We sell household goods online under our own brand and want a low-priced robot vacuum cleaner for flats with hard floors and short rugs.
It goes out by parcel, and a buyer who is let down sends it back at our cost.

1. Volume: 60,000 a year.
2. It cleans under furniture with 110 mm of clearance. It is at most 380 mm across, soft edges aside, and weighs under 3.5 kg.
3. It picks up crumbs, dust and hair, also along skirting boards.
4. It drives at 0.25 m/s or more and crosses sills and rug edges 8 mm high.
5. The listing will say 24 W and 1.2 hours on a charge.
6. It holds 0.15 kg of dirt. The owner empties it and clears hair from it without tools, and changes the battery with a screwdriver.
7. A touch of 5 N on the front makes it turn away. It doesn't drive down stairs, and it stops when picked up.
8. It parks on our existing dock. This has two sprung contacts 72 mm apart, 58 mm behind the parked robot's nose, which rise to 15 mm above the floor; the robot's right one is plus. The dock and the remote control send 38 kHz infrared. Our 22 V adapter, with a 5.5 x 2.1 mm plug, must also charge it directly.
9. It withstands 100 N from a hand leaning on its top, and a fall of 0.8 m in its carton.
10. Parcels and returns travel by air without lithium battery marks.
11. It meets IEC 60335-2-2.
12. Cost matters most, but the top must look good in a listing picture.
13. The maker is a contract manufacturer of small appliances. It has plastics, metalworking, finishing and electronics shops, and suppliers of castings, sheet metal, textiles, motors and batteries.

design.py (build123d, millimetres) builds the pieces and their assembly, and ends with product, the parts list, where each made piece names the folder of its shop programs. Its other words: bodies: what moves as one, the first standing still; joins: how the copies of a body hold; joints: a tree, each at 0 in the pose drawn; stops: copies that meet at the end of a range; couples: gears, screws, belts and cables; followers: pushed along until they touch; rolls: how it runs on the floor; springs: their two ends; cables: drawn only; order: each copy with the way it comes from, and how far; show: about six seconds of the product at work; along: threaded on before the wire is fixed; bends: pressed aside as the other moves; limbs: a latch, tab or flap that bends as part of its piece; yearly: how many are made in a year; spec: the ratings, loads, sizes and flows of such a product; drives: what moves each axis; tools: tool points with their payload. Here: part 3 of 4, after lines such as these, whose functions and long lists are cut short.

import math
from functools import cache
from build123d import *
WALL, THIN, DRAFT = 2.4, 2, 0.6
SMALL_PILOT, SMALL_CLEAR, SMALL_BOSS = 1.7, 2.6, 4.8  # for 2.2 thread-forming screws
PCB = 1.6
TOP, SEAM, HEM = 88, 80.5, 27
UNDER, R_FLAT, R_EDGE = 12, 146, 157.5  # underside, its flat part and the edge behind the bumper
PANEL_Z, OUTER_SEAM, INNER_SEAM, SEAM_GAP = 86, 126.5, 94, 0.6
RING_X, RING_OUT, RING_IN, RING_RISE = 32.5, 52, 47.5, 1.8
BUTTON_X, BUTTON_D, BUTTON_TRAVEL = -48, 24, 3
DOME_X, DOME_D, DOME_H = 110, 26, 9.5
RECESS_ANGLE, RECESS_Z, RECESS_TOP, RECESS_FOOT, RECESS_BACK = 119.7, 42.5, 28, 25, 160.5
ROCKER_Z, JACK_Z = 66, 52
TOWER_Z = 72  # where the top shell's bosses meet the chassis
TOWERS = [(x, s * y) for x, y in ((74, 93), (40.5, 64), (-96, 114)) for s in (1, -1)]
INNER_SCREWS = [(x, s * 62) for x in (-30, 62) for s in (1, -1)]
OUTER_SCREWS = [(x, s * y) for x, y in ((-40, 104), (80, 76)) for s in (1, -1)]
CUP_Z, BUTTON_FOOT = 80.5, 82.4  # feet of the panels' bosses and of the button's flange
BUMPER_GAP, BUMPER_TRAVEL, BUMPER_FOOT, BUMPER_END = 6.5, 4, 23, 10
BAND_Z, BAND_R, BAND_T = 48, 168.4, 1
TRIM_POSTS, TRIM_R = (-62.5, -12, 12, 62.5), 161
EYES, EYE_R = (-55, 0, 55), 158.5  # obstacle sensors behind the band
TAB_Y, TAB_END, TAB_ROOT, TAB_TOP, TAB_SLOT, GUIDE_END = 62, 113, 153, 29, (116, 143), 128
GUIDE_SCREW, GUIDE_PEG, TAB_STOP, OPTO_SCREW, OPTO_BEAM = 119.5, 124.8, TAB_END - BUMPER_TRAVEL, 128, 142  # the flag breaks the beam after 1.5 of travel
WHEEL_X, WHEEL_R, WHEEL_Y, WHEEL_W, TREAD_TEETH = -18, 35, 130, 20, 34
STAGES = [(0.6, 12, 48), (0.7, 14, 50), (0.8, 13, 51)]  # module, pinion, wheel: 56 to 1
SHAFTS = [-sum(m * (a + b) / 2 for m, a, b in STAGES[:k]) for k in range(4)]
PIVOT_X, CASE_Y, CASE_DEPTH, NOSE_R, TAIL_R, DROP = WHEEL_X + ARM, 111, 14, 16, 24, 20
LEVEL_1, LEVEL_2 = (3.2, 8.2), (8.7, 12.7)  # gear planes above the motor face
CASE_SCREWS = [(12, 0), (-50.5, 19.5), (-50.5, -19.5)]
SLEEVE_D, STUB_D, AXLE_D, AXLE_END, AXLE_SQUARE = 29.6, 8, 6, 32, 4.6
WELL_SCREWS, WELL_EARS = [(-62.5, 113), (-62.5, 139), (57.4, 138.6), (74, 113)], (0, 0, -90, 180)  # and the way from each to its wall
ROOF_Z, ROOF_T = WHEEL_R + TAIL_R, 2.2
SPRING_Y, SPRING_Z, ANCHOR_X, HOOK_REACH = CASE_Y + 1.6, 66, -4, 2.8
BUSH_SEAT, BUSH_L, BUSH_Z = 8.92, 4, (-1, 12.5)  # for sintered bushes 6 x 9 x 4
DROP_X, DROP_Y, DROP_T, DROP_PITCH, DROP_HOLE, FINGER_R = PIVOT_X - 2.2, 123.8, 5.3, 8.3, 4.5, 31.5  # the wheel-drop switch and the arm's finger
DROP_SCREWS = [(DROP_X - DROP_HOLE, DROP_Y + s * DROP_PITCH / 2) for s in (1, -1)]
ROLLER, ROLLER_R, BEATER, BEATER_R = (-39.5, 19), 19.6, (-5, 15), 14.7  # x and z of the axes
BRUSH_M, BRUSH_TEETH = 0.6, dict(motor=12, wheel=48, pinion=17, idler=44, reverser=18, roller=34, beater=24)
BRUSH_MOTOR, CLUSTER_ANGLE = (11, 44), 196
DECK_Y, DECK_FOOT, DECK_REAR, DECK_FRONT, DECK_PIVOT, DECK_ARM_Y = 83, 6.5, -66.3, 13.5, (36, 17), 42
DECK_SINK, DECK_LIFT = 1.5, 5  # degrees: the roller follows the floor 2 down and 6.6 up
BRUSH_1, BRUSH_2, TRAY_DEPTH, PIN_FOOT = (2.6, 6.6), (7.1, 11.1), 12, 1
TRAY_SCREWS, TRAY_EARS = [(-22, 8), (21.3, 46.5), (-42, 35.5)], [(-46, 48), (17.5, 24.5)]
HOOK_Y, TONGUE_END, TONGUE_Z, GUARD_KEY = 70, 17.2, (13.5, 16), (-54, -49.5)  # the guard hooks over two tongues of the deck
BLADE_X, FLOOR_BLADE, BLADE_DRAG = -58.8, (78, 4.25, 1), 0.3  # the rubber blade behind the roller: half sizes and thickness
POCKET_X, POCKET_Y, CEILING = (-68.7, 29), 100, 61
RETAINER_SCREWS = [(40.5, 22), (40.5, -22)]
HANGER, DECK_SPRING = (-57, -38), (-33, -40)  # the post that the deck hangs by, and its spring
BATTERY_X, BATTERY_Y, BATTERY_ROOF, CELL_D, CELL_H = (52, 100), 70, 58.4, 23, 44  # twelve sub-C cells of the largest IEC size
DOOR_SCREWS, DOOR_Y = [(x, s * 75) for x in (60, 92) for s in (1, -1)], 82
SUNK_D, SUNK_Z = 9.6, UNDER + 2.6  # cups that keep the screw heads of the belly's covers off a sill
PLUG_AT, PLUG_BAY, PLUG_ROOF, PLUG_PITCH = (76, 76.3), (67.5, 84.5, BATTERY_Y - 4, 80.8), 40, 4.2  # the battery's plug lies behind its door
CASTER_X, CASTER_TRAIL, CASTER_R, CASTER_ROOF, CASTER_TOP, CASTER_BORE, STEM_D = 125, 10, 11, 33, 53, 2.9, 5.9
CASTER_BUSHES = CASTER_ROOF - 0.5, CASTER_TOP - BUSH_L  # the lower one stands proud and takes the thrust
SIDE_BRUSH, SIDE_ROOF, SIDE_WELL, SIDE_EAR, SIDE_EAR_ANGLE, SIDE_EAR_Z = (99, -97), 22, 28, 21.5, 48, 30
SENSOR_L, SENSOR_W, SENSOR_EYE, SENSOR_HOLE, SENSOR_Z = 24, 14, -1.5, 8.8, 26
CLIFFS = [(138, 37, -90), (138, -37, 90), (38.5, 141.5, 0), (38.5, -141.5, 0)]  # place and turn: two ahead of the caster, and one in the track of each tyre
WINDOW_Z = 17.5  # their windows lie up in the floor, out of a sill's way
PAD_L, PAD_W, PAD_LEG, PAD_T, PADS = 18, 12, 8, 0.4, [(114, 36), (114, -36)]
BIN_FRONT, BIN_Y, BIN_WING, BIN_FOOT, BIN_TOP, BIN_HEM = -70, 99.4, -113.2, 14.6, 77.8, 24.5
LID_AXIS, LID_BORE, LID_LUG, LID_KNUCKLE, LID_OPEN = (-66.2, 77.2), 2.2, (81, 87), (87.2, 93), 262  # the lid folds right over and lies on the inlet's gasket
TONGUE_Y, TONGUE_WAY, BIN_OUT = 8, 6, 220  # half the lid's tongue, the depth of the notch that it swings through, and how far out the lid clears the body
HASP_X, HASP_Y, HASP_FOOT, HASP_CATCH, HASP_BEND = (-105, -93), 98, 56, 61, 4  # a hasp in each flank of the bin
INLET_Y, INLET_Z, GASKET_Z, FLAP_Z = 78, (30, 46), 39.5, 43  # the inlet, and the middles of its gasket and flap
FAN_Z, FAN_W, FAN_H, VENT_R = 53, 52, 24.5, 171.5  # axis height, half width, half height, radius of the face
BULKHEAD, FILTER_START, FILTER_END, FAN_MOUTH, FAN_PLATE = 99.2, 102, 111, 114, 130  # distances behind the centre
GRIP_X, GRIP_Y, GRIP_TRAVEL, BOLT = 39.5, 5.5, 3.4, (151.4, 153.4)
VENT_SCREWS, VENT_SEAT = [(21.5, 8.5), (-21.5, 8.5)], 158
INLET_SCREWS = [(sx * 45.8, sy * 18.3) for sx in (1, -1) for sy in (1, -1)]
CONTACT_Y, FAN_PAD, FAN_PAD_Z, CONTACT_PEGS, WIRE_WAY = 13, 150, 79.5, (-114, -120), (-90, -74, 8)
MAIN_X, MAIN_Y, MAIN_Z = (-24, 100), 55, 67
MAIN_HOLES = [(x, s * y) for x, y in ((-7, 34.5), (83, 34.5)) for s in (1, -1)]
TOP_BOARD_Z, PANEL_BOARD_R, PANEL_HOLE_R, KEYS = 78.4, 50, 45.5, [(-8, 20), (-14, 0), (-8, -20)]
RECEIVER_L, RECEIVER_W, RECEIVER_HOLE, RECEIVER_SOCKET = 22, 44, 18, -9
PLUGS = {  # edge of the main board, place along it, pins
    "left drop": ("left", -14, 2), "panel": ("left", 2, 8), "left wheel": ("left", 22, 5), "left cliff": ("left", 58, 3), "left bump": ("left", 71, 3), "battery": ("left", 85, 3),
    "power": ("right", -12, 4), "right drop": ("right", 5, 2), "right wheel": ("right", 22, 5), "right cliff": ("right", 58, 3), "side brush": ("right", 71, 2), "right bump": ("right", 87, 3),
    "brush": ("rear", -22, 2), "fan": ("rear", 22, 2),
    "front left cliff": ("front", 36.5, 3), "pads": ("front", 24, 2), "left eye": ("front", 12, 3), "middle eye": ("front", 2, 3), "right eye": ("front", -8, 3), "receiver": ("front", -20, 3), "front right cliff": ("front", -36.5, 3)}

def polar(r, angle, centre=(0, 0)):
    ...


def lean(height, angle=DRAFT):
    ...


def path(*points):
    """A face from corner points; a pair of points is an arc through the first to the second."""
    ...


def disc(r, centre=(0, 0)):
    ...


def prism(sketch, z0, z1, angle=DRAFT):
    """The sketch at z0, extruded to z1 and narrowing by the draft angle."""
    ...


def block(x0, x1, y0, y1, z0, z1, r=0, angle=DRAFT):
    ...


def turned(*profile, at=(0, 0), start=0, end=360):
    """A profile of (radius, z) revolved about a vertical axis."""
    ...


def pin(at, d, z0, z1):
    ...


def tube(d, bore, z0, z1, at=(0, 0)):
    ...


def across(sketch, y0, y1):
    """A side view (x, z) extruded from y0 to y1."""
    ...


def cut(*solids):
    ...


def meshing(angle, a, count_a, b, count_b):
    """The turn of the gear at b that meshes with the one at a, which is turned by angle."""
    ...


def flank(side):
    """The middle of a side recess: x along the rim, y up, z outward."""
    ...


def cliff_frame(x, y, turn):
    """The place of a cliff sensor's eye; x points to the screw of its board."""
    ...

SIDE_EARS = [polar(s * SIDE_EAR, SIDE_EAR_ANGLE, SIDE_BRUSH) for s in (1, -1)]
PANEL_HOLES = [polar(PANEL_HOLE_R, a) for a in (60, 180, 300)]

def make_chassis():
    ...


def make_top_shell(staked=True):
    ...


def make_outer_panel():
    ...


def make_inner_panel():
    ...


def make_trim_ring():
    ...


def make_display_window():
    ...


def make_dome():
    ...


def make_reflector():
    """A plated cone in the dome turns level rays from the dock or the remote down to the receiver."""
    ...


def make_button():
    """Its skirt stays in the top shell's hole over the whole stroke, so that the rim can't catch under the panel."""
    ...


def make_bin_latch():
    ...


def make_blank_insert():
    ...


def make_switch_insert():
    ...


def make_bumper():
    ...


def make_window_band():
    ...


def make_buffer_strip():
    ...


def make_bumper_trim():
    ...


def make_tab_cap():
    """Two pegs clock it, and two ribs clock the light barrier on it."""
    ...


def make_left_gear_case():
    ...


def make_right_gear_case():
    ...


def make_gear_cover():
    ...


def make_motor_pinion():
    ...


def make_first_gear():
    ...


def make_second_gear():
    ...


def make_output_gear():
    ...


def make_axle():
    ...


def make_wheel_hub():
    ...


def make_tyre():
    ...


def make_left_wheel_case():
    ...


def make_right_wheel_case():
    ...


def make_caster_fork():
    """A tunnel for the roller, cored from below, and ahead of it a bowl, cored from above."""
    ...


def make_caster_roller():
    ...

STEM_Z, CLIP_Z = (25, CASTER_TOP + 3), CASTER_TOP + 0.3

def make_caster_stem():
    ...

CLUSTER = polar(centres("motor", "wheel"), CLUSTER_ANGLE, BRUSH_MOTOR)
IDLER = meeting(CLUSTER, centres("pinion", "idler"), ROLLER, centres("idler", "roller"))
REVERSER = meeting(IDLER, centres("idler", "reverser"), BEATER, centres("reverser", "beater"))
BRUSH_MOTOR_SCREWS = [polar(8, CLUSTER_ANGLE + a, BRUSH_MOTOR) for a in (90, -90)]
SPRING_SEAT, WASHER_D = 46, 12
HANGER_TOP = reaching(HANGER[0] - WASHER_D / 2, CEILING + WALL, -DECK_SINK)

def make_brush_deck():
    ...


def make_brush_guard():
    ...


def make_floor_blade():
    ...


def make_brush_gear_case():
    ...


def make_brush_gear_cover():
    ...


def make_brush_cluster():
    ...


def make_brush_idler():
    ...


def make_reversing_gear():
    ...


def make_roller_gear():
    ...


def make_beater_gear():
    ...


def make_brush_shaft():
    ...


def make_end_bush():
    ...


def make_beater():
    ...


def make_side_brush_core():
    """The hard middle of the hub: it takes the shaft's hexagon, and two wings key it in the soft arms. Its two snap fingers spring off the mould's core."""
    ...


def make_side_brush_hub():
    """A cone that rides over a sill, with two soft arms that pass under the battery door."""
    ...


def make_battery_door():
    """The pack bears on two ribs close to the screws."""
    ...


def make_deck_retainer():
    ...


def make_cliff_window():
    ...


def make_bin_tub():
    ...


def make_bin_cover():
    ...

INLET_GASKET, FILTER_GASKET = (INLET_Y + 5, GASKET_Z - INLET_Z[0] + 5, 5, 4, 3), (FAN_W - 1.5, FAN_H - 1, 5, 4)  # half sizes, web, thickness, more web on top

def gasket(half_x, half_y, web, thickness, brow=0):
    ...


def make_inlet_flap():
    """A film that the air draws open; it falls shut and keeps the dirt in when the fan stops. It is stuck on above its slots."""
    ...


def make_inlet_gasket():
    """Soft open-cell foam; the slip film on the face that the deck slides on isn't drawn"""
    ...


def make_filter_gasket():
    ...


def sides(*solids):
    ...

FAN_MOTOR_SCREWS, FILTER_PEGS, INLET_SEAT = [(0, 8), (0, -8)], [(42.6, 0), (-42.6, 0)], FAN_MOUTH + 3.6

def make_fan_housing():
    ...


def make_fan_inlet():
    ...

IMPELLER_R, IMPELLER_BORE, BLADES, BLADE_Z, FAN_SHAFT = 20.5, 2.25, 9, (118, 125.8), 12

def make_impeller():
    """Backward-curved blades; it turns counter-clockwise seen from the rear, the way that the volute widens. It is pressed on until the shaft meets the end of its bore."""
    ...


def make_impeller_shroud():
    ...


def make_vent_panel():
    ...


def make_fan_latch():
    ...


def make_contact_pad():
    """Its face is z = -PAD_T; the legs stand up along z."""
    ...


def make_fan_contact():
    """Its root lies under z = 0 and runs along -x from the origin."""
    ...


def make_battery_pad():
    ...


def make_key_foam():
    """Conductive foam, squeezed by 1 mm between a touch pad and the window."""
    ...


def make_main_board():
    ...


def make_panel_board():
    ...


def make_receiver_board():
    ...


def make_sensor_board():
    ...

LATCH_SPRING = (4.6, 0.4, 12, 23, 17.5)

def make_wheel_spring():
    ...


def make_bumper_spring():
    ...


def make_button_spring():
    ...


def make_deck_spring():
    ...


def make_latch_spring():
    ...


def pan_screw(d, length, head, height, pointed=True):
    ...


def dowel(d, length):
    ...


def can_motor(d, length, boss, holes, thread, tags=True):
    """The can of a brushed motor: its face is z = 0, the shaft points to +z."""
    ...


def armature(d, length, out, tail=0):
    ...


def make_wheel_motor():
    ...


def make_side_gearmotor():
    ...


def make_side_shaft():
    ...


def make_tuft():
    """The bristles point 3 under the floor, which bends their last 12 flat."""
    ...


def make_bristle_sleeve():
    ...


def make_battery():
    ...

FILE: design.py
def make_filter():
    x, y, depth = FAN_W - 0.2, FAN_H, FILTER_END - FILTER_START
    zigzag = [(-x + 7 + k * (x - 7) / 18, 1 + (depth - 3) * (k % 2)) for k in range(37)]
    with BuildPart() as p:
        gasket(x, y, 7.5, depth)
        add(across(path(*zigzag, *((u, v + 1) for u, v in zigzag[::-1])), -y + 7, y - 7))
        add([pin(at, 3.08, depth, FAN_MOUTH + 2 * THIN - FILTER_START) for at in FILTER_PEGS] + [pin(at, 5.6, 0, depth) for at in FILTER_PEGS])
    return p.part


def make_rocker():
    with BuildPart() as p:
        add([block(-7.5, 7.5, -5.25, 5.25, 0, 1.5, 0.8, angle=0), block(-6.7, 6.7, -4.45, 4.45, -11, 0, angle=0), across(path((-5.5, 1), (5.5, 1), (5.5, 4.2), ((0, 2.7), (-5.5, 2.2))), -3.5, 3.5)])
        add([block(x - 0.25, x + 0.25, -1.8, 1.8, -11, -16, angle=0) for x in (-3, 3)])
        add(sides(across(path((6.5, -THIN), (7.2, -THIN), (6.5, -8)), -2, 2)))
    return p.part


def make_jack():
    with BuildPart() as p:
        add(turned((0, -13), (3.25, -13), (3.25, -8), (4, -8), (4, 0), (5, 0), (5, 2), (2.85, 2), (2.85, -7), (1, -7), (1, 1), (0, 1)))
    return p.part


def make_jack_nut():
    with BuildPart() as p:
        with BuildSketch():
            RegularPolygon(6.5, 6, major_radius=False)
            Circle(4, mode=Mode.SUBTRACT)
        extrude(amount=4)
    return p.part


def make_clip():
    with BuildPart() as p:
        add(tube(9, 4, 0, 0.7))
        cut(prism(path((0, -1.7), (5, -2.6), (5, 2.6), (0, 1.7)), 0, 0.7, 0))
    return p.part


def make_drop_switch():
    """Its plunger leaves the face z = 0; the two mounting holes run along y."""
    with BuildPart() as p:
        add([block(-6.65, 6.65, -DROP_T / 2, DROP_T / 2, 0, -6.5, angle=0), *(block(x - 0.9, x + 0.9, -0.25, 0.25, -6.5, -10, angle=0) for x in (-4, 0, 4))])
        cut(pin((0, 0), 2.1, 0, -0.8), pin((0, 0), 3, -0.8, -4.2), *(across(disc(1.2, (s * DROP_PITCH / 2, -DROP_HOLE)), -3, 3) for s in (1, -1)))
    return p.part


def make_drop_plunger():
    with BuildPart() as p:
        add([pin((0, 0), 2, -1.8, 2.2), pin((0, 0), 2.8, -1.8, -0.8)])
    return p.part


def make_battery_socket():
    """Its flange lies on z = 0, and two ears snap under the panel."""
    with BuildPart() as p:
        add([block(-7.5, 7.5, -3.8, 3.8, -14, 4, angle=0), block(-9.5, 9.5, -3.8, 3.8, 0, 1.2, angle=0)])
        add(sides(across(path((7.3, -WALL), (8.1, -WALL), (7.3, -WALL - 5)), -2, 2)))
        cut(block(-6.6, 6.6, -2.7, 2.7, -14, -5, angle=0), block(-2, 2, -4, 0, -11, -7, angle=0), *(pin((k * PLUG_PITCH, 0), 2.2, -5, 4) for k in (-1, 0, 1)))
    return p.part


def make_battery_plug():
    """In the frame of its socket; its latch stands in the socket's window."""
    with BuildPart() as p:
        add([block(-6.5, 6.5, -2.6, 2.6, -20, -5, angle=0), Rot(0, 0, -90) * across(path((2.4, -11), (3.3, -11), (2.4, -7.5)), -1.8, 1.8)])
        cut(*(pin((k * PLUG_PITCH, 0), 2.2, -20, -5) for k in (-1, 0, 1)))
    return p.part


def make_light_barrier():
    """A slotted optical switch with a mounting ear; its slot of 5 opens toward +x, and its beam crosses between two windows."""
    beam = OPTO_BEAM - OPTO_SCREW
    with BuildPart() as p:
        add([block(4, beam + 3, -6, 6, 0, 6, angle=0), block(-3, 6, -3, 3, 4, 6, 1, angle=0)])
        cut(block(beam - 4, beam + 4, -2.5, 2.5, 0, 6, angle=0), block(beam - 0.25, beam + 0.25, -3, 3, 2, 4, angle=0), pin((0, 0), SMALL_CLEAR, 0, 6))
    return p.part


def sleeve(d, bore, length):
    with BuildPart() as p:
        add(tube(d, bore, 0, length))
    return p.part


# Places
def facing(origin, z_dir, x_dir=(1, 0, 0)):
    return Plane(origin, x_dir=x_dir, z_dir=z_dir).location


def spot(frame, at, z=0, turn=0):
    return frame * Pos(*at, z) * Rot(0, 0, turn)


def point(frame, at, z=0):
    return list((frame * Pos(*at, z)).position)


SIDES, FLIP, BODY = (1, -1), Rot(180, 0, 0), Location()
MODULES = [facing((PIVOT_X, s * CASE_Y, WHEEL_R), (0, s, 0)) for s in SIDES]
TRAY, ROLLS, FAN = facing((0, -DECK_Y, 0), (0, -1, 0)), facing((0, 0, 0), (0, -1, 0)), facing((0, 0, FAN_Z), (-1, 0, 0), (0, -1, 0))
FAN_MOTOR, GRIPS = FAN * Pos(0, 0, FAN_PLATE + THIN) * FLIP, [FAN * Pos(0, GRIP_Y, 0) * Rot(0, 0, a) * Pos(0, -GRIP_Y, 0) for a in (180, 0)]
SPINDLES = [(x, 0) for x in SHAFTS]
TURNS = [0]  # of the output gear, the second and the first gear, and the pinion, so that their teeth mesh
for k in (2, 1, 0):
    TURNS.append(meshing(TURNS[-1], SPINDLES[k + 1], STAGES[k][2], SPINDLES[k], STAGES[k][1]))
IDLER_TURN = meshing(0, ROLLER, BRUSH_TEETH["roller"], IDLER, BRUSH_TEETH["idler"])
CLUSTER_TURN = meshing(IDLER_TURN, IDLER, BRUSH_TEETH["idler"], CLUSTER, BRUSH_TEETH["pinion"])
MOTOR_TURN = meshing(CLUSTER_TURN, CLUSTER, BRUSH_TEETH["wheel"], BRUSH_MOTOR, BRUSH_TEETH["motor"])
REVERSER_TURN = meshing(IDLER_TURN, IDLER, BRUSH_TEETH["idler"], REVERSER, BRUSH_TEETH["reverser"])
BEATER_TURN = meshing(REVERSER_TURN, REVERSER, BRUSH_TEETH["reverser"], BEATER, BRUSH_TEETH["beater"])
BRUSHES = [spot(ROLLS, ROLLER), spot(ROLLS, BEATER, 0, BEATER_TURN)]
DROP_PLACES = [facing((DROP_X, s * DROP_Y, ROOF_Z + ROOF_T + DROP_T / 2), (1, 0, 0), (0, 1, 0)) for s in SIDES]
SWEEPER, SOCKET = spot(BODY, SIDE_BRUSH, 0, 20), spot(BODY, PLUG_AT, PLUG_ROOF + WALL)
CLIFF_PLACES = [facing((x, y, SENSOR_Z + PCB), (0, 0, -1), (*polar(1, turn), 0)) for x, y, turn in CLIFFS]
EYE_PLACES = [facing((*polar(EYE_R, a), BAND_Z), (*polar(1, a), 0), (*polar(1, a + 90), 0)) for a in EYES]
TOP_BOARD_HOLES = [(RING_X + x, y) for x, y in PANEL_HOLES] + [(DOME_X, s * RECEIVER_HOLE) for s in SIDES]

if __name__ == "__main__":
    screw, slim_screw, small_screw = pan_screw(2.9, 9.5, 5.5, 2.4), pan_screw(2.2, 9.5, 4.2, 1.83), pan_screw(2.2, 6.5, 4.2, 1.83)
    m3x5, m3x6, m25x5 = pan_screw(3, 5, 5.6, 2.4, False), pan_screw(3, 6, 5.6, 2.4, False), pan_screw(2.5, 5, 5, 2.1, False)
    wheel_motor, wheel_rotor, bush, wheel_spring = make_wheel_motor(), armature(24.4, 30.8, 8.6, 3.4), sleeve(9, AXLE_D, BUSH_L), make_wheel_spring()
    drop_switch, drop_plunger, barrier, long_pin, short_pin = make_drop_switch(), make_drop_plunger(), make_light_barrier(), dowel(2, 16), dowel(2, 12)
    assembly = Compound(children=[
        BODY * make_chassis(),  # Chassis-1
        BODY * make_top_shell(),  # Top shell-1
        BODY * make_outer_panel(),  # Outer panel-1
        BODY * make_inner_panel(),  # Inner panel-1
        Pos(RING_X, 0, 0) * make_trim_ring(),  # Trim ring-1
        Pos(RING_X, 0, 0) * make_display_window(),  # Display window-1
        Pos(DOME_X, 0, 0) * make_dome(),  # Dome-1
        Pos(DOME_X, 0, 0) * make_reflector(),  # Reflector-1
        Pos(BUTTON_X, 0, 0) * make_button(),  # Button-1
        Pos(BUTTON_X, 0, 0) * make_bin_latch(),  # Bin latch-1
        Pos(BUTTON_X, 0, SEAM - THIN) * FLIP * small_screw,  # Button screw-1
        Pos(BUTTON_X, 0, CEILING + WALL) * make_button_spring(),  # Button spring-1

        flank(1) * make_blank_insert(),  # Blank insert-1
        flank(-1) * make_switch_insert(),  # Switch insert-1
        spot(flank(-1), (0, ROCKER_Z), RECESS_BACK) * make_rocker(),  # Rocker switch-1
        spot(flank(-1), (0, JACK_Z), RECESS_BACK) * make_jack(),  # Charging jack-1
        spot(flank(-1), (0, JACK_Z), RECESS_BACK - THIN - 4) * make_jack_nut(),  # Jack nut-1
        *[spot(BODY, at, TOWER_Z - WALL) * FLIP * screw for at in TOWERS],  # Shell screw
        *[spot(BODY, at, CUP_Z - 1.6) * FLIP * small_screw for at in INNER_SCREWS + OUTER_SCREWS],  # Panel screw
        BODY * make_bumper(),  # Bumper-1
        BODY * make_window_band(),  # Window band-1
        BODY * make_buffer_strip(),  # Buffer strip-1
        BODY * make_bumper_trim(),  # Bumper trim-1
        *[spot(BODY, polar(TRIM_R, a), TOWER_Z - WALL) * FLIP * screw for a in TRIM_POSTS],  # Trim screw
        *[facing((GUIDE_END + 0.05, s * TAB_Y, BUMPER_FOOT + 3.1), (1, 0, 0), (0, 1, 0)) * make_bumper_spring() for s in SIDES],  # Bumper spring
        *[Pos(0, s * TAB_Y, 0) * make_tab_cap() for s in SIDES],  # Tab cap
        *[Pos(GUIDE_SCREW, s * TAB_Y, TAB_TOP + 0.2 + THIN) * screw for s in SIDES],  # Cap screw
        *[Pos(OPTO_SCREW, s * TAB_Y, TAB_TOP + 0.2 + THIN) * barrier for s in SIDES],  # Bump sensor
        *[Pos(OPTO_SCREW, s * TAB_Y, TAB_TOP + 6.2 + THIN) * small_screw for s in SIDES],  # Bump sensor screw
        MODULES[0] * make_left_gear_case(),  # Left gear case-1
        MODULES[1] * make_right_gear_case(),  # Right gear case-1
        *[m * make_gear_cover() for m in MODULES],  # Gear cover
        *[spot(m, at, CASE_DEPTH + THIN) * small_screw for m in MODULES for at in CASE_SCREWS],  # Gear cover screw
        *[m * Rot(0, 0, a) * wheel_motor for m, a in zip(MODULES, (180, 0))],  # Wheel motor
        *[m * wheel_rotor for m in MODULES],  # Wheel motor rotor
        *[spot(m, (0, y), THIN) * m3x5 for m in MODULES for y in (8.5, -8.5)],  # Wheel motor screw with nylon patch
        *[spot(m, SPINDLES[0], LEVEL_1[0], TURNS[3]) * make_motor_pinion() for m in MODULES],  # Motor pinion
        *[spot(m, SPINDLES[1], 0, TURNS[2]) * make_first_gear() for m in MODULES],  # First gear
        *[spot(m, SPINDLES[2], 0, TURNS[1]) * make_second_gear() for m in MODULES],  # Second gear
        *[spot(m, SPINDLES[3]) * make_output_gear() for m in MODULES],  # Output gear
        *[spot(m, at) * long_pin for m in MODULES for at in SPINDLES[1:3]],  # Wheel gear pin
        *[spot(m, SPINDLES[3], z) * bush for m in MODULES for z in BUSH_Z],  # Axle bush
        *[spot(m, SPINDLES[3]) * make_axle() for m in MODULES],  # Axle
        *[spot(m, SPINDLES[3]) * make_wheel_hub() for m in MODULES],  # Wheel hub
        *[spot(m, SPINDLES[3]) * make_tyre() for m in MODULES],  # Tyre
        *[spot(m, SPINDLES[3], AXLE_END + THIN) * m3x6 for m in MODULES],  # Hub screw with nylon patch
        BODY * make_left_wheel_case(),  # Left wheel case-1
        BODY * make_right_wheel_case(),  # Right wheel case-1
        *[Pos(x, s * y, WHEEL_R + WALL) * screw for s in SIDES for x, y in WELL_SCREWS],  # Wheel case screw
        *[facing((PIVOT_X + HOOK_REACH, s * SPRING_Y, SPRING_Z), (-1, 0, 0), (0, 1, 0)) * wheel_spring for s in SIDES],  # Wheel spring
        *[place * drop_switch for place in DROP_PLACES],  # Drop switch
        *[place * drop_plunger for place in DROP_PLACES],  # Drop switch plunger
        *[Pos(x, s * y, ROOF_Z + ROOF_T + DROP_T) * slim_screw for s in SIDES for x, y in DROP_SCREWS],  # Drop switch screw
        *[Pos(CASTER_X, 0, z) * bush for z in CASTER_BUSHES],  # Caster bush
        Pos(CASTER_X, 0, 0) * make_caster_fork(),  # Caster fork-1
        Pos(CASTER_X, 0, 0) * make_caster_stem(),  # Caster stem-1
        Pos(CASTER_X, 0, CLIP_Z + 0.05) * make_clip(),  # Caster clip-1
        spot(ROLLS, (CASTER_X - CASTER_TRAIL, CASTER_R)) * make_caster_roller(),  # Caster roller-1
        spot(ROLLS, (CASTER_X - CASTER_TRAIL, CASTER_R), -10) * dowel(3, 20),  # Caster pin-1
        BODY * make_brush_deck(),  # Brush deck-1
        spot(BODY, HANGER, HANGER_TOP) * sleeve(WASHER_D, 3.2, 1),  # Hanger washer-1
        spot(BODY, HANGER, HANGER_TOP + 1) * screw,  # Hanger screw-1
        spot(BODY, DECK_SPRING, SPRING_SEAT) * make_deck_spring(),  # Deck spring-1
        BODY * make_brush_guard(),  # Brush guard-1
        facing((BLADE_X - FLOOR_BLADE[2] / 2, 0, FLOOR_BLADE[1] - BLADE_DRAG), (1, 0, 0), (0, 1, 0)) * make_floor_blade(),  # Floor blade-1
        TRAY * make_brush_gear_case(),  # Brush gear case-1
        TRAY * make_brush_gear_cover(),  # Brush gear cover-1
        *[spot(TRAY, at, TRAY_DEPTH + THIN) * small_screw for at in TRAY_SCREWS],  # Brush cover screw
        *[spot(TRAY, at, -2.66) * FLIP * slim_screw for at in TRAY_EARS],  # Brush case screw
        spot(TRAY, BRUSH_MOTOR, 0, CLUSTER_ANGLE) * can_motor(27.7, 38, 10, 16, 2.5),  # Brush motor-1
        spot(TRAY, BRUSH_MOTOR) * armature(27.7, 38, 8),  # Brush motor rotor-1
        *[spot(TRAY, at, THIN) * m25x5 for at in BRUSH_MOTOR_SCREWS],  # Brush motor screw with nylon patch
        spot(TRAY, BRUSH_MOTOR, BRUSH_1[0] - 0.3, MOTOR_TURN) * make_motor_pinion(),  # Motor pinion-3
        spot(TRAY, CLUSTER, 0, CLUSTER_TURN) * make_brush_cluster(),  # Brush cluster gear-1
        spot(TRAY, IDLER, 0, IDLER_TURN) * make_brush_idler(),  # Brush idler gear-1
        spot(TRAY, REVERSER, 0, REVERSER_TURN) * make_reversing_gear(),  # Reversing gear-1
        spot(TRAY, ROLLER) * make_roller_gear(),  # Roller gear-1
        spot(TRAY, BEATER, 0, BEATER_TURN) * make_beater_gear(),  # Beater gear-1
        *[spot(TRAY, at, PIN_FOOT) * short_pin for at in (IDLER, REVERSER)],  # Brush gear pin
        spot(TRAY, CLUSTER, PIN_FOOT - 2) * dowel(2, 14),  # Cluster gear pin-1
        *[place * make_brush_shaft() for place in BRUSHES],  # Brush shaft
        *[place * make_end_bush() for place in BRUSHES],  # End bush
        BRUSHES[0] * make_bristle_sleeve(),  # Bristle roller-1
        BRUSHES[1] * make_beater(),  # Beater-1
        BODY * make_deck_retainer(),  # Deck retainer-1
        *[spot(BODY, at, SUNK_Z - THIN) * FLIP * screw for at in RETAINER_SCREWS],  # Retainer screw
        spot(BODY, SIDE_BRUSH, 0, SIDE_EAR_ANGLE) * make_side_gearmotor(),  # Side brush motor-1
        SWEEPER * make_side_shaft(),  # Side brush motor shaft-1
        *[spot(BODY, at, SIDE_EAR_Z + WALL) * screw for at in SIDE_EARS],  # Side motor screw
        SWEEPER * make_side_brush_core(),  # Side brush core-1
        SWEEPER * make_side_brush_hub(),  # Side brush hub-1
        *[SWEEPER * Rot(0, 0, a) * make_tuft() for a in (0, 180)],  # Bristle tuft
        Pos(sum(BATTERY_X) / 2, 0, UNDER + 1) * make_battery(),  # Battery-1
        SOCKET * make_battery_socket(),  # Battery socket-1
        SOCKET * make_battery_plug(),  # Battery plug-1
        Pos(sum(BATTERY_X) / 2, 0, BATTERY_ROOF - 2) * make_battery_pad(),  # Battery pad-1
        BODY * make_battery_door(),  # Battery door-1
        *[spot(BODY, at, SUNK_Z - THIN) * FLIP * screw for at in DOOR_SCREWS],  # Door screw
        *[spot(BODY, at, UNDER) * make_contact_pad() for at in PADS],  # Charging pad
        *[spot(cliff_frame(*c), (0, 0), WINDOW_Z, 90) * make_cliff_window() for c in CLIFFS],  # Cliff window
        *[place * make_sensor_board() for place in CLIFF_PLACES],  # Cliff sensor board
        *[spot(place, (SENSOR_HOLE, 0)) * FLIP * small_screw for place in CLIFF_PLACES],  # Cliff sensor screw
        *[place * make_sensor_board() for place in EYE_PLACES],  # Obstacle sensor board
        Pos(0, 0, MAIN_Z) * make_main_board(),  # Main board-1
        *[spot(BODY, at, MAIN_Z + PCB) * screw for at in MAIN_HOLES],  # Main board screw
        Pos(RING_X, 0, TOP_BOARD_Z) * make_panel_board(),  # Panel board-1
        Pos(DOME_X, 0, TOP_BOARD_Z) * make_receiver_board(),  # Receiver board-1
        *[spot(BODY, at, TOP_BOARD_Z) * FLIP * small_screw for at in TOP_BOARD_HOLES],  # Top board screw
        *[Pos(RING_X + x, y, TOP_BOARD_Z + PCB) * make_key_foam() for x, y in KEYS],  # Key foam
        *[Pos(CONTACT_PEGS[0] + 3.5, s * CONTACT_Y, PANEL_Z - WALL) * make_fan_contact() for s in SIDES],  # Fan contact
        BODY * make_bin_tub(),  # Bin tub-1
        BODY * make_bin_cover(),  # Bin cover-1
        *[spot(ROLLS, LID_AXIS, z) * short_pin for z in (-LID_KNUCKLE[1], LID_LUG[0])],  # Lid pin
        facing((BIN_FRONT + lean(GASKET_Z - BIN_FOOT), 0, GASKET_Z), (1, 0, -lean(1)), (0, 1, 0)) * make_inlet_gasket(),  # Inlet gasket-1
        facing((BIN_FRONT - THIN + lean(FLAP_Z - BIN_FOOT), 0, FLAP_Z), (-1, 0, lean(1)), (0, -1, 0)) * make_inlet_flap(),  # Inlet flap-1
        spot(FAN, (0, 0), FILTER_START) * make_filter(),  # Filter-1
        *[spot(FAN, (0, 0), z - FILTER_GASKET[-1]) * make_filter_gasket() for z in (FAN_MOUTH, FILTER_START)],  # Filter gasket
        FAN * make_fan_housing(),  # Fan housing-1
        FAN * make_fan_inlet(),  # Fan inlet-1
        *[spot(FAN, at, INLET_SEAT - 1.6) * FLIP * small_screw for at in INLET_SCREWS],  # Fan inlet screw
        FAN_MOTOR * can_motor(27.7, 32.6, 10, 16, 2.5),  # Fan motor-1
        FAN_MOTOR * armature(27.7, 32.6, FAN_SHAFT),  # Fan motor rotor-1
        *[spot(FAN, at, FAN_PLATE) * FLIP * m25x5 for at in FAN_MOTOR_SCREWS],  # Fan motor screw with nylon patch
        FAN * make_impeller(),  # Impeller-1
        FAN * make_impeller_shroud(),  # Impeller shroud-1
        FAN * make_vent_panel(),  # Vent panel-1
        *[spot(FAN, at, VENT_SEAT - 1.6) * FLIP * small_screw for at in VENT_SCREWS],  # Vent panel screw
        *[grip * make_fan_latch() for grip in GRIPS],  # Fan latch
        *[grip * facing((29, GRIP_Y, BOLT[0] - 3.1), (1, 0, 0), (0, 1, 0)) * make_latch_spring() for grip in GRIPS],  # Latch spring
        *[facing((-FAN_PAD, s * CONTACT_Y, FAN_PAD_Z - lean(FAN_PAD - FAN_PLATE - THIN)), (lean(1), 0, -1), (0, 1, 0)) * make_contact_pad() for s in SIDES],  # Fan pad
    ])

X, Y, Z, BACK, RIGHT, DOWN = [1, 0, 0], [0, 1, 0], [0, 0, 1], [-1, 0, 0], [0, -1, 0], [0, 0, -1]
HANDS = [(1, "left", "Left", 1), (2, "right", "Right", -1)]


def copies(name, *numbers):
    return [f"{name}-{n}" for n in numbers]


def made(material, finish, *names, folder=None, **more):
    return {n: {"folder": folder or n.lower().replace(" ", "_"), "material": material, "finish": finish, **more} for n in names}


def bought(what, *names, **more):
    return {n: {"bought": what, **more} for n in names}


def tapped(d, pitch, places, z0, z1):
    return [{"male": False, "d": d, "pitch": pitch, "from": [*at, z0], "to": [*at, z1]} for at in places]


def hinge(name, on, at, axis, **more):
    return {"name": name, "type": "hinge", "on": on, "moves": name, "at": at, "axis": axis, **more}


def slide(name, on, at, axis, travel, **more):
    return {"name": name, "type": "slide", "on": on, "moves": name, "at": at, "axis": axis, "range": travel, **more}


def mesh(follows, drive, follower, driver, follower_teeth, driver_teeth):
    return {"follows": follows, "drive": drive, "ratio": -driver_teeth / follower_teeth, "between": [follower, driver]}


def put(names, way=None, travel=40):
    return {"put": names.split(", ") if isinstance(names, str) else names, **({"from": way, "travel": travel} if way else {})}


def moulded_on(name):
    return {"put": [name], "in_place": "poured"}


def group(name, *steps):
    return {"group": name, "steps": list(steps)}


BLACK, GLOSS = "#1d1d1f plastic", "#101012 plastic"
WHEEL_MOTOR = "DC motor RK-370, 12 V, 4500 rpm, 5 mN m, 2.3 mm shaft, with Hall encoder and suppression capacitor"
BRUSH_DRIVE = "DC motor RS-385, 14.4 V, 8000 rpm, 8 mN m, with suppression capacitor"
FAN_DRIVE = "DC motor RS-365, 14.4 V, 14000 rpm, 5 mN m, knurled shaft end, with suppression capacitor"
SIDE_DRIVE = "DC gear motor 34 mm, 14.4 V, 40:1, 180 rpm, 5 mm hexagon shaft with snap groove, with suppression capacitor"
MICROSWITCH = "long-stroke subminiature microswitch 13.3 x 6.5 x 5.3, 2 mm travel, trips at 0.8 mm, 30 V 0.1 A"

pieces = {
    **made("PC-ABS V0", BLACK, "Chassis"),
    **made("ABS", BLACK, "Top shell", set=True),
    **made("ABS", BLACK, "Outer panel", "Inner panel", "Blank insert", "Switch insert", "Bumper", "Bumper trim", "Tab cap", "Left gear case", "Right gear case", "Gear cover", "Left wheel case", "Right wheel case",
           "Brush deck", "Brush guard", "Deck retainer", "Battery door", "Bin cover", "Fan housing", "Fan inlet", "Vent panel", "Wheel hub", "Side brush core"),
    **made("ABS", "chrome", "Trim ring", "Button", "Reflector"),
    **made("PC", "#18181a plastic", "Display window"), **made("PC", "#1c0c0e plastic", "Dome"), **made("PC", GLOSS, "Window band"), **made("PC", "clear", "Cliff window"), **made("PC", "clear", "Inlet flap", flexible=True), **made("PC", "#2a2a2e plastic", "Bin tub"),
    **made("acetal (POM)", "white plastic", "Bin latch", "First gear", "Output gear", "Brush cluster gear", "Beater gear", "Roller gear", "End bush"), **made("acetal (POM)", BLACK, "Caster fork", "Fan latch"),
    **made("PA6", "#e8e0c8 plastic", "Second gear", "Brush idler gear", "Reversing gear", "Caster roller", "Impeller", "Impeller shroud"), **made("PA6", BLACK, "Brush gear case", "Brush gear cover"),
    **made("rubber", "black rubber", "Buffer strip", "Floor blade"), **made("TPE", "black rubber", "Tyre", "Side brush hub"), **made("TPE", "dark grey rubber", "Beater"), **made("foam", "dark grey foam", "Inlet gasket", "Filter gasket", "Key foam", "Battery pad"),
    **made("brass C360", "brass", "Motor pinion"), **made("stainless steel 303", "stainless steel", "Caster stem", "Brush shaft"),
    **made("stainless steel 303", "stainless steel", "Axle", threads=tapped(3, 0.5, [(0, 0)], AXLE_END, AXLE_END - 6)),
    **made("brass C260", "nickel", "Charging pad", "Fan pad", folder="contact_pad"), **made("phosphor bronze", "nickel", "Fan contact", flexible=True),
    **made("spring steel", "steel", "Wheel spring", "Bumper spring", "Button spring", "Latch spring", "Deck spring"),
    **made("FR4", "green", "Main board", "Panel board", "Receiver board"), **made("FR4", "green", "Cliff sensor board", "Obstacle sensor board", folder="sensor_board"),
    **bought("TAPPING 2.9x9.5", "Shell screw", "Trim screw", "Cap screw", "Wheel case screw", "Retainer screw", "Side motor screw", "Door screw", "Main board screw", "Hanger screw"),
    **bought("TAPPING 2.2x9.5", "Brush case screw", "Drop switch screw"), **bought("large washer 3.2 x 12 x 1", "Hanger washer", finish="zinc steel", material="steel", grams=0.8),
    **bought("TAPPING 2.2x6.5", "Panel screw", "Bump sensor screw", "Gear cover screw", "Brush cover screw", "Button screw", "Cliff sensor screw", "Top board screw", "Fan inlet screw", "Vent panel screw"),
    **bought("ISO7045 M3x5", "Wheel motor screw with nylon patch"), **bought("ISO7045 M3x6", "Hub screw with nylon patch"), **bought("ISO7045 M2.5x5", "Brush motor screw with nylon patch", "Fan motor screw with nylon patch"),
    **bought("ISO2338 2x16", "Wheel gear pin"), **bought("ISO2338 2x12", "Brush gear pin"), **bought("ISO2338 2x14", "Cluster gear pin"), **bought("DIN6799 4", "Caster clip"),
    **bought("hinge pin 3 x 20, knurled at one end", "Caster pin", finish="steel", material="steel", grams=1.1), **bought("hinge pin 2 x 12, knurled at one end", "Lid pin", finish="steel", material="steel", grams=0.3),
    **bought("JACK 5.5x2.1", "Charging jack", finish="black plastic"), **bought("ISO4035 M8x1", "Jack nut"),
    **bought("miniature rocker switch KCD11, 6 A", "Rocker switch", finish="black plastic", material="PA6", grams=2),
    **bought("sintered bronze bush 6x9x4", "Axle bush", "Caster bush", finish="bronze", material="sintered bronze", grams=0.95),
    **bought(WHEEL_MOTOR, "Wheel motor", finish="zinc steel", material="steel", grams=40, threads=tapped(3, 0.5, [(0, 8.5), (0, -8.5)], 0, -3.5)), **bought(WHEEL_MOTOR, "Wheel motor rotor", finish="copper", material="steel", grams=20),
    **bought(BRUSH_DRIVE, "Brush motor", finish="zinc steel", material="steel", grams=52, threads=tapped(2.5, 0.45, FAN_MOTOR_SCREWS, 0, -3.5)), **bought(BRUSH_DRIVE, "Brush motor rotor", finish="copper", material="steel", grams=28),
    **bought(FAN_DRIVE, "Fan motor", finish="zinc steel", material="steel", grams=40, threads=tapped(2.5, 0.45, FAN_MOTOR_SCREWS, 0, -3.5)), **bought(FAN_DRIVE, "Fan motor rotor", finish="copper", material="steel", grams=20),
    **bought(SIDE_DRIVE, "Side brush motor", finish="#e6e0cc plastic", material="steel", grams=58), **bought(SIDE_DRIVE, "Side brush motor shaft", finish="steel", material="steel", grams=4),
    **bought(MICROSWITCH, "Drop switch", finish="black plastic", material="PA6", grams=0.6), **bought(MICROSWITCH, "Drop switch plunger", finish="red plastic", material="PA6", grams=0.1),
    **bought("slotted optical switch with mounting ear, 5 mm slot, 5 V", "Bump sensor", finish="black plastic", material="PC", grams=1),
    **bought("tufted nylon brush sleeve 39 x 153", "Bristle roller", finish="black plastic", material="nylon bristles", grams=26), **bought("nylon bristle tuft 55 mm", "Bristle tuft", finish="black plastic", material="nylon bristles", grams=0.3),
    **bought("NiMH battery pack 14.4 V 2.2 Ah, 12 sub-C cells, with thermistor and resettable fuse", "Battery", finish="#2f8f46 plastic", material="steel", grams=620),
    **bought("panel socket with snap ears, 3 poles, 4.2 mm pitch, 9 A", "Battery socket", finish="white plastic", material="PA6", grams=2),
    **bought("latching cable plug, 3 poles, 4.2 mm pitch, 9 A", "Battery plug", finish="white plastic", material="PA6", grams=1.5),
    **bought("pleated filter cartridge 104 x 49 x 9", "Filter", finish="white paper", material="ABS", grams=14),
}

BRUSH_PINS = [*copies("Brush gear pin", 1, 2), "Cluster gear pin-1"]
bodies = {
    "frame": ["Chassis-1"],
    "bumper": ["Bumper-1", "Window band-1", "Buffer strip-1", "Bumper trim-1", *copies("Trim screw", 1, 2, 3, 4), *copies("Obstacle sensor board", 1, 2, 3)],
    "button": ["Button-1", "Bin latch-1", "Button screw-1"],
    "caster swivel": ["Caster fork-1", "Caster stem-1", "Caster clip-1", "Caster pin-1"], "caster wheel": ["Caster roller-1"],
    "deck": ["Brush deck-1", "Hanger washer-1", "Hanger screw-1", "Brush guard-1", "Floor blade-1", "Brush gear case-1", "Brush gear cover-1", "Brush motor-1", *copies("Brush cover screw", 1, 2, 3), *copies("Brush case screw", 1, 2),
             *copies("Brush motor screw with nylon patch", 1, 2), *BRUSH_PINS, *copies("End bush", 1, 2)],
    "brush rotor": ["Brush motor rotor-1", "Motor pinion-3"], "brush cluster": ["Brush cluster gear-1"], "brush idler": ["Brush idler gear-1"], "brush reverser": ["Reversing gear-1"],
    "main brush": ["Roller gear-1", "Brush shaft-1", "Bristle roller-1"], "beater": ["Beater gear-1", "Brush shaft-2", "Beater-1"],
    "side brush": ["Side brush motor shaft-1", "Side brush core-1", "Side brush hub-1", *copies("Bristle tuft", 1, 2)],
    "bin": ["Bin tub-1", "Inlet gasket-1", "Inlet flap-1"], "bin lid": ["Bin cover-1", *copies("Lid pin", 1, 2)],
    "fan unit": ["Fan housing-1", "Fan inlet-1", "Filter-1", *copies("Filter gasket", 1, 2), "Fan motor-1", "Vent panel-1", *copies("Fan inlet screw", 1, 2, 3, 4), *copies("Fan motor screw with nylon patch", 1, 2), *copies("Vent panel screw", 1, 2), *copies("Fan pad", 1, 2), *copies("Latch spring", 1, 2)],
    "fan": ["Fan motor rotor-1", "Impeller-1", "Impeller shroud-1"],
}
# The foams and the flap are self-adhesive; the shroud is welded by ultrasound; the filter's pegs only keep it on while the fan unit is out.
joins = [
    ["Trim ring-1", "Top shell-1", "glue"], ["Display window-1", "Top shell-1", "glue"], ["Reflector-1", "Dome-1", "glue"], ["Rocker switch-1", "Switch insert-1", "snap"],
    ["Window band-1", "Bumper-1", "glue"], ["Buffer strip-1", "Bumper-1", "glue"], ["Caster stem-1", "Caster fork-1", "press"], ["Caster pin-1", "Caster fork-1", "press"],
    ["Motor pinion-3", "Brush motor rotor-1", "press"], ["Bristle roller-1", "Brush shaft-1", "press"], ["Beater-1", "Brush shaft-2", "overmould"],
    ["Battery pad-1", "Chassis-1", "glue"], ["Inlet gasket-1", "Bin tub-1", "glue"], ["Inlet flap-1", "Bin tub-1", "glue"], ["Filter gasket-1", "Fan inlet-1", "glue"], ["Filter gasket-2", "Filter-1", "glue"], ["Filter-1", "Fan inlet-1", "press"],
    ["Impeller-1", "Fan motor rotor-1", "press"], ["Impeller shroud-1", "Impeller-1", "weld"],
    ["Brush guard-1", "Brush deck-1", "snap"], ["Floor blade-1", "Brush guard-1", "glue"], ["Battery socket-1", "Chassis-1", "snap"], ["Battery plug-1", "Battery socket-1", "snap"], ["Side brush core-1", "Side brush motor shaft-1", "snap"],
    *([c, "Chassis-1", "press"] for c in copies("Caster bush", 1, 2)), *([c, "Bin cover-1", "press"] for c in copies("Lid pin", 1, 2)),
    *([c, "Brush gear case-1", "press"] for c in BRUSH_PINS), *(["Side brush hub-1", c, "overmould"] for c in ["Side brush core-1", *copies("Bristle tuft", 1, 2)]),
    *([c, "Chassis-1", "glue"] for c in copies("Cliff window", 1, 2, 3, 4) + copies("Charging pad", 1, 2)), *([c, "Fan housing-1", "glue"] for c in copies("Fan pad", 1, 2)),
    *([c, "Bumper trim-1", "glue"] for c in copies("Obstacle sensor board", 1, 2, 3)), *([c, "Panel board-1", "glue"] for c in copies("Key foam", 1, 2, 3)), *(["Top shell-1", c, "stake"] for c in copies("Fan contact", 1, 2)),
]
joints = [
    slide("bumper", "frame", [TAB_SLOT[0], 0, BUMPER_FOOT], X, [-BUMPER_TRAVEL, 0]),
    slide("button", "frame", [BUTTON_X, 0, SEAM], Z, [-BUTTON_TRAVEL, 0]),
    hinge("caster swivel", "frame", [CASTER_X, 0, CASTER_TOP - 2], Z), hinge("caster wheel", "caster swivel", [CASTER_X - CASTER_TRAIL, 0, CASTER_R], Y),
    # the deck rides on its bristles, and sinks to its lower stop only over a hollow or when the robot is lifted
    hinge("deck", "frame", point(ROLLS, DECK_PIVOT), Y, range=[-DECK_SINK, DECK_LIFT], lifted=True),
    *(hinge(name, "deck", point(TRAY, at, 5), Y) for name, at in (("main brush", ROLLER), ("beater", BEATER), ("brush reverser", REVERSER), ("brush idler", IDLER), ("brush cluster", CLUSTER), ("brush rotor", BRUSH_MOTOR))),
    hinge("side brush", "frame", [*SIDE_BRUSH, SIDE_ROOF], Z),
    slide("bin", "frame", [BIN_FRONT, 0, FAN_Z], BACK, [0, BIN_OUT], comes_out=True, after={"button": -BUTTON_TRAVEL}),
    # the bin is taken out and lifted to be emptied
    hinge("bin lid", "bin", point(ROLLS, LID_AXIS), Y, range=[0, LID_OPEN], lifted=True, holds_by=["Bin cover-1", "Bin tub-1"], after={"button": -BUTTON_TRAVEL, "bin": BIN_OUT, "left hasp": HASP_BEND, "right hasp": HASP_BEND}),
    slide("fan unit", "bin", [-FAN_PLATE, 0, FAN_Z], BACK, [0, 80], comes_out=True, after={"left latch": GRIP_TRAVEL, "right latch": GRIP_TRAVEL}),
    hinge("fan", "fan unit", [-FAN_PLATE, 0, FAN_Z], X),
]
T = BRUSH_TEETH
couples = [
    mesh("brush idler", "main brush", "Brush idler gear-1", "Roller gear-1", T["idler"], T["roller"]), mesh("brush cluster", "brush idler", "Brush cluster gear-1", "Brush idler gear-1", T["pinion"], T["idler"]),
    mesh("brush rotor", "brush cluster", "Motor pinion-3", "Brush cluster gear-1", T["motor"], T["wheel"]), mesh("brush reverser", "brush idler", "Reversing gear-1", "Brush idler gear-1", T["reverser"], T["idler"]),
    mesh("beater", "brush reverser", "Beater gear-1", "Reversing gear-1", T["beater"], T["reverser"]),
]
stops = [
    {"joint": "bumper", "at": 0, "between": ["Bumper trim-1", "Chassis-1"]}, {"joint": "bumper", "at": -BUMPER_TRAVEL, "between": ["Bumper trim-1", "Chassis-1"]},
    {"joint": "button", "at": 0, "between": ["Button-1", "Top shell-1"]}, {"joint": "button", "at": -BUTTON_TRAVEL, "between": ["Bin latch-1", "Chassis-1"]},
    {"joint": "deck", "at": -DECK_SINK, "between": ["Hanger washer-1", "Chassis-1"]}, {"joint": "deck", "at": DECK_LIFT, "between": ["Brush deck-1", "Chassis-1"]},
    {"joint": "bin lid", "at": 0, "between": ["Bin cover-1", "Bin tub-1"]}, {"joint": "bin lid", "at": LID_OPEN, "between": ["Bin cover-1", "Inlet gasket-1"]},
]
limbs = [{"name": f"{side} hasp", "of": "Bin cover-1", "box": [[HASP_X[0] - 1, s * (HASP_Y + 1) - 2, HASP_FOOT - 1], [HASP_X[1] + 1, s * (HASP_Y + 1) + 2, BIN_TOP - 0.5]],
          "at": [sum(HASP_X) / 2, s * (HASP_Y + 1), BIN_TOP - 0.5], "axis": [s, 0, 0], "range": [0, HASP_BEND], "after": {"button": -BUTTON_TRAVEL, "bin": BIN_OUT}} for _, side, _, s in HANDS]
springs = [{"copy": "Button spring-1", "from": ["frame", [BUTTON_X, 0, CEILING + WALL]], "to": ["button", [BUTTON_X, 0, SEAM - THIN]]},
           {"copy": "Deck spring-1", "from": ["deck", [*DECK_SPRING, SPRING_SEAT]], "to": ["frame", [*DECK_SPRING, CEILING]]}]
drives = [
    {"joint": "main brush", "by": ["Brush motor-1", "Brush motor rotor-1"], "rated": 0.05, "peak": 0.25, "speed": 6000},
    {"joint": "side brush", "by": ["Side brush motor-1", "Side brush motor shaft-1"], "rated": 0.03, "peak": 0.12, "speed": 1080},
    {"joint": "fan", "by": ["Fan motor-1", "Fan motor rotor-1"], "rated": 0.005, "peak": 0.025, "speed": 84000},
]
followers, wheel_modules = [], []

for (n, side, Side, s), module, grip in zip(HANDS, MODULES, GRIPS):
    case, hood, out = f"{Side} gear case-1", f"{Side} wheel case-1", [0, s, 0]
    cover, motor, rotor, gear_0, gear_1, gear_2, gear_3, axle, hub, tyre, hub_screw, switch, plunger, latch = (f"{name}-{n}" for name in (
        "Gear cover", "Wheel motor", "Wheel motor rotor", "Motor pinion", "First gear", "Second gear", "Output gear", "Axle", "Wheel hub", "Tyre", "Hub screw with nylon patch", "Drop switch", "Drop switch plunger", "Fan latch"))
    pins, bushes, motor_screws = (copies(name, 2 * n - 1, 2 * n) for name in ("Wheel gear pin", "Axle bush", "Wheel motor screw with nylon patch"))
    cover_screws = copies("Gear cover screw", 3 * n - 2, 3 * n - 1, 3 * n)
    arm, turning = f"{side} arm", [f"{side} {name}" for name in ("rotor", "first gear", "second gear", "wheel")]
    bodies.update({arm: [case, cover, motor, *pins, *bushes, *motor_screws, *cover_screws], turning[0]: [rotor, gear_0], turning[1]: [gear_1], turning[2]: [gear_2], turning[3]: [gear_3, axle, hub, tyre, hub_screw],
                   f"{side} drop switch": [plunger], f"{side} latch": [latch]})
    joins += [[gear_0, rotor, "press"], [gear_3, axle, "press"], [tyre, hub, "overmould"], [bushes[0], case, "press"], [bushes[1], cover, "press"], *([c, case, "press"] for c in pins)]
    joints += [hinge(arm, "frame", point(module, (0, 0), 7), RIGHT, range=[0, DROP], lifted=True), *(hinge(name, arm, point(module, at, 7), Y) for name, at in zip(turning, SPINDLES)),
               slide(f"{side} drop switch", "frame", point(DROP_PLACES[n - 1], (0, 0)), X, [-2, 0]), slide(f"{side} latch", "fan unit", [-BOLT[0], s * GRIP_X, FAN_Z + GRIP_Y], [0, -s, 0], [0, GRIP_TRAVEL])]
    couples += [mesh(turning[k], turning[k + 1], (gear_0, gear_1, gear_2)[k], (gear_1, gear_2, gear_3)[k], *STAGES[k][1:]) for k in (2, 1, 0)]
    followers.append({"joint": f"{side} drop switch", "between": [plunger, case], "toward": 1})
    stops += [{"joint": arm, "at": at, "between": [case, hood]} for at in (0, DROP)] + [{"joint": f"{side} latch", "at": at, "between": [latch, "Vent panel-1"]} for at in (0, GRIP_TRAVEL)]
    springs += [{"copy": f"Wheel spring-{n}", "from": [arm, [PIVOT_X + HOOK_REACH, s * SPRING_Y, SPRING_Z]], "to": ["frame", [ANCHOR_X - HOOK_REACH, s * SPRING_Y, SPRING_Z]]},
                {"copy": f"Bumper spring-{n}", "from": ["frame", [GUIDE_END + 0.05, s * TAB_Y, BUMPER_FOOT + 3.1]], "to": ["bumper", [TAB_SLOT[1] - 0.05, s * TAB_Y, BUMPER_FOOT + 3.1]]},
                {"copy": f"Latch spring-{n}", "from": ["fan unit", point(grip, (29, GRIP_Y), BOLT[0] - 3.1)], "to": [f"{side} latch", point(grip, (29 + LATCH_SPRING[-1], GRIP_Y), BOLT[0] - 3.1)]}]
    drives.append({"joint": turning[3], "by": [motor, rotor], "rated": 0.22, "peak": 0.9, "speed": 480})
    wheel_modules += [
        group(f"{side} axle", put(axle), put(gear_3, [0, -s, 0])), group(f"{side} cover", put(cover), put(bushes[1], [0, -s, 0])), group(f"{side} wheel", put(hub), moulded_on(tyre)),
        group(f"{side} module", put(case), put([bushes[0], *pins], out), put([motor, rotor], [0, -s, 0], 50), put(motor_screws, out), put(gear_0, out), put(gear_1, out), put(f"@{side} axle", out), put(gear_2, out),
              put(f"@{side} cover", out), put(cover_screws, out), put(f"@{side} wheel", out), put(hub_screw, out)),
        put(f"@{side} module", Z, 90), put(hood, Z, 70), put(copies("Wheel case screw", *range(4 * n - 3, 4 * n + 1)), Z, 60), put([switch, plunger], Z), put(copies("Drop switch screw", 2 * n - 1, 2 * n), Z), put(f"Wheel spring-{n}", Z)]

# Pinions and the impeller are pressed on with the tail of the motor's shaft on the anvil, so that its bearings take no load.
# The top shell stands on its edge beside the chassis while its three long leads are plugged in; the bumper goes on after it, as its flange overlaps the shell.
order = [
    put("Chassis-1"), put(copies("Cliff window", 1, 2, 3, 4) + copies("Charging pad", 1, 2), DOWN), put("Caster bush-1", DOWN), put("Caster bush-2, Battery socket-1", Z),
    group("caster", put("Caster fork-1"), put("Caster stem-1", Z), put("Caster roller-1", DOWN), put("Caster pin-1", Y)), put("@caster", DOWN, 60), put("Caster clip-1", BACK, 12),
    put(copies("Cliff sensor board", 1, 2, 3, 4), Z, 70), put(copies("Cliff sensor screw", 1, 2, 3, 4), Z, 70),
    put("Side brush motor-1, Side brush motor shaft-1", Z, 80), put(copies("Side motor screw", 1, 2), Z, 60),
    *wheel_modules,
    group("switch insert", put("Switch insert-1"), put("Rocker switch-1, Charging jack-1", [*polar(1, -RECESS_ANGLE), 0]), put("Jack nut-1", [*polar(-1, -RECESS_ANGLE), 0])), put("@switch insert", Z, 50), put("Blank insert-1", Z, 50),
    group("trim", put("Bumper trim-1"), put(copies("Obstacle sensor board", 1, 2, 3), Z)), put("@trim", Z, 70), put(copies("Bumper spring", 1, 2), Z, 60), put(copies("Tab cap", 1, 2), Z, 60), put(copies("Cap screw", 1, 2), Z, 60),
    put(copies("Bump sensor", 1, 2), Z, 60), put(copies("Bump sensor screw", 1, 2), Z, 60),
    group("brush gearbox", put("Brush gear case-1"), put(BRUSH_PINS, RIGHT), put("Brush motor-1, Brush motor rotor-1", Y, 50), put(copies("Brush motor screw with nylon patch", 1, 2), RIGHT), put("Motor pinion-3", RIGHT),
          put("Brush cluster gear-1", RIGHT), put("Brush idler gear-1", RIGHT), put("Reversing gear-1, Roller gear-1", RIGHT), put("Beater gear-1", RIGHT), put("Brush gear cover-1", RIGHT), put(copies("Brush cover screw", 1, 2, 3), RIGHT)),
    group("deck", put("Brush deck-1"), put("@brush gearbox", RIGHT, 60), put(copies("Brush case screw", 1, 2), Y, 190), put("Deck spring-1", Z)),
    put("@deck", DOWN, 70), put("Deck retainer-1", DOWN), put(copies("Retainer screw", 1, 2), DOWN), put("Hanger washer-1", Z), put("Hanger screw-1", Z),
    put("Main board-1", Z), put(copies("Main board screw", 1, 2, 3, 4), Z),
    group("button", put("Bin latch-1"), put("Button-1", Z), put("Button screw-1", DOWN)), put("Button spring-1", Z), put("@button", Z),
    group("dome", put("Dome-1"), put("Reflector-1", DOWN)),
    group("top", put("Top shell-1"), put("@dome", Z), put("Trim ring-1", Z), put("Display window-1", Z), put("Inner panel-1", Z), put("Outer panel-1", Z), put(copies("Panel screw", *range(1, 9)), DOWN),
          group("panel board", put("Panel board-1"), put(copies("Key foam", 1, 2, 3), Z)), put("@panel board", DOWN), put("Receiver board-1, Fan contact-1, Fan contact-2", DOWN), put(copies("Top board screw", *range(1, 6)), DOWN)),
    put("@top", Z), put(copies("Shell screw", *range(1, 7)), DOWN, 80),
    group("bumper", put("Bumper-1"), put("Window band-1, Buffer strip-1", X, 150)), put("@bumper", Z, 80), put(copies("Trim screw", 1, 2, 3, 4), DOWN, 80),
    group("roller", put("Brush shaft-1"), put("Bristle roller-1", Y, 180), put("End bush-1", Y)), {"put": ["@roller"], "path": [[0, 6, 0], [0, 0, -50]]},
    group("beater", put("Brush shaft-2"), moulded_on("Beater-1"), put("End bush-2", Y)), {"put": ["@beater"], "path": [[0, 6, 0], [0, 0, -50]]},
    group("guard", put("Brush guard-1"), put("Floor blade-1", DOWN)), {"put": ["@guard"], "turn": {"at": [TONGUE_END - 2.6, 0, TONGUE_Z[1] + 0.1], "axis": RIGHT, "angle": 12}, "path": [[3, 0, 0], [0, 0, -40]]},
    put("Battery pad-1", DOWN, 60), put("Battery plug-1", DOWN), put("Battery-1", DOWN, 60), put("Battery door-1", DOWN), put(copies("Door screw", 1, 2, 3, 4), DOWN),
    group("side brush", put(["Side brush core-1", *copies("Bristle tuft", 1, 2)]), moulded_on("Side brush hub-1")), put("@side brush", DOWN),
    group("impeller", put("Impeller-1"), put("Impeller shroud-1", X)),
    group("fan unit", put("Fan housing-1"), put("Fan motor-1, Fan motor rotor-1", BACK, 60), put(copies("Fan motor screw with nylon patch", 1, 2), X), put("@impeller", X), put(copies("Fan pad", 1, 2), Z), put(copies("Latch spring", 1, 2), BACK), put(copies("Fan latch", 1, 2), BACK),
          put("Vent panel-1", BACK), put(copies("Vent panel screw", 1, 2), X, 60), put("Fan inlet-1", X), put(copies("Fan inlet screw", 1, 2, 3, 4), X), put("Filter gasket-1", X), put("Filter-1", X), put("Filter gasket-2", X)),
    group("bin", put("Bin tub-1"), put("Inlet flap-1", Z, 70), put("@fan unit", Z, 60), put("Bin cover-1", Z, 60), put("Lid pin-1", Y, 20), put("Lid pin-2", RIGHT, 20), put("Inlet gasket-1", X)),
    {**put("@bin", BACK, 130), "aside": {c: [0, 0, -BUTTON_TRAVEL] for c in bodies["button"]}},
]


def wires(d, colours, *stops, twist=0):
    """Cores side by side. A stop is a point on the frame, or (body, point, direction, step from core to core) with None for what follows from its neighbours.
    twist: the degrees that the row of cores turns about itself between its ends."""
    stops = [("frame", s, None, None) if not isinstance(s[0], str) else s for s in stops]
    places, runs, step = [Vector(*s[1]) for s in stops], [[] for _ in colours], Vector(Z)
    turn = twist / (1 + sum(s[3] is None for s in stops))
    for k, (body, _, way, spread) in enumerate(stops):
        way = (Vector(*way) if way else (places[k + 1] - places[k]).normalized() + (places[k] - places[k - 1]).normalized()).normalized()
        step = Vector(*spread) * math.copysign(1, Vector(*spread).dot(step) if k else 1) if spread else (step - way * step.dot(way)).normalized().rotate(Axis((0, 0, 0), way), turn) * 1.1 * d
        for n, run in enumerate(runs):
            run.append([body, [round(v, 2) for v in places[k] + step * (n - (len(runs) - 1) / 2)], [round(v, 3) for v in way]])
    return [{"d": d, "finish": f"{colour} plastic", "through": run} for colour, run in zip(colours, runs)]


def plug(name, pitch=2, pins=0):
    """A plug in its socket on the main board; pins: how far the middle of these cores lies from its middle."""
    edge, place, _ = PLUGS[name]
    at, out = {"left": ((place, MAIN_Y), (0, 1)), "right": ((place, -MAIN_Y), (0, -1)), "front": ((MAIN_X[1], place), (1, 0)), "rear": ((MAIN_X[0], place), (-1, 0))}[edge]
    along = Vector(-out[1], out[0], 0) * pitch
    return "frame", Vector(*at, MAIN_Z + PCB + 2.8) + along * pins - Vector(*out) * (4 * pitch - 6), (*out, 0), tuple(along)


def terminals(body, frame, at, z, way, pitch):
    """Terminals in a row along the x of a part's frame, met in the direction way of that frame."""
    turn = lambda v: tuple((frame * Pos(*v)).position - frame.position)
    return body, point(frame, at, z), turn(way), turn((pitch, 0, 0))


ZH, XH, VH = 1.5, 2.5, 3.96  # pitches of the JST plugs other than PH
PAIR, TRIO, RIBBON = ("red", "black"), ("red", "yellow", "black"), ("red", *["grey"] * 7)
LEG_TOP, LEG = UNDER + PAD_LEG, (PAD_W - PAD_T) / 2
CONTACT_ROOT, CONTACT_Z = CONTACT_PEGS[0] + 3.5, PANEL_Z - WALL - 1
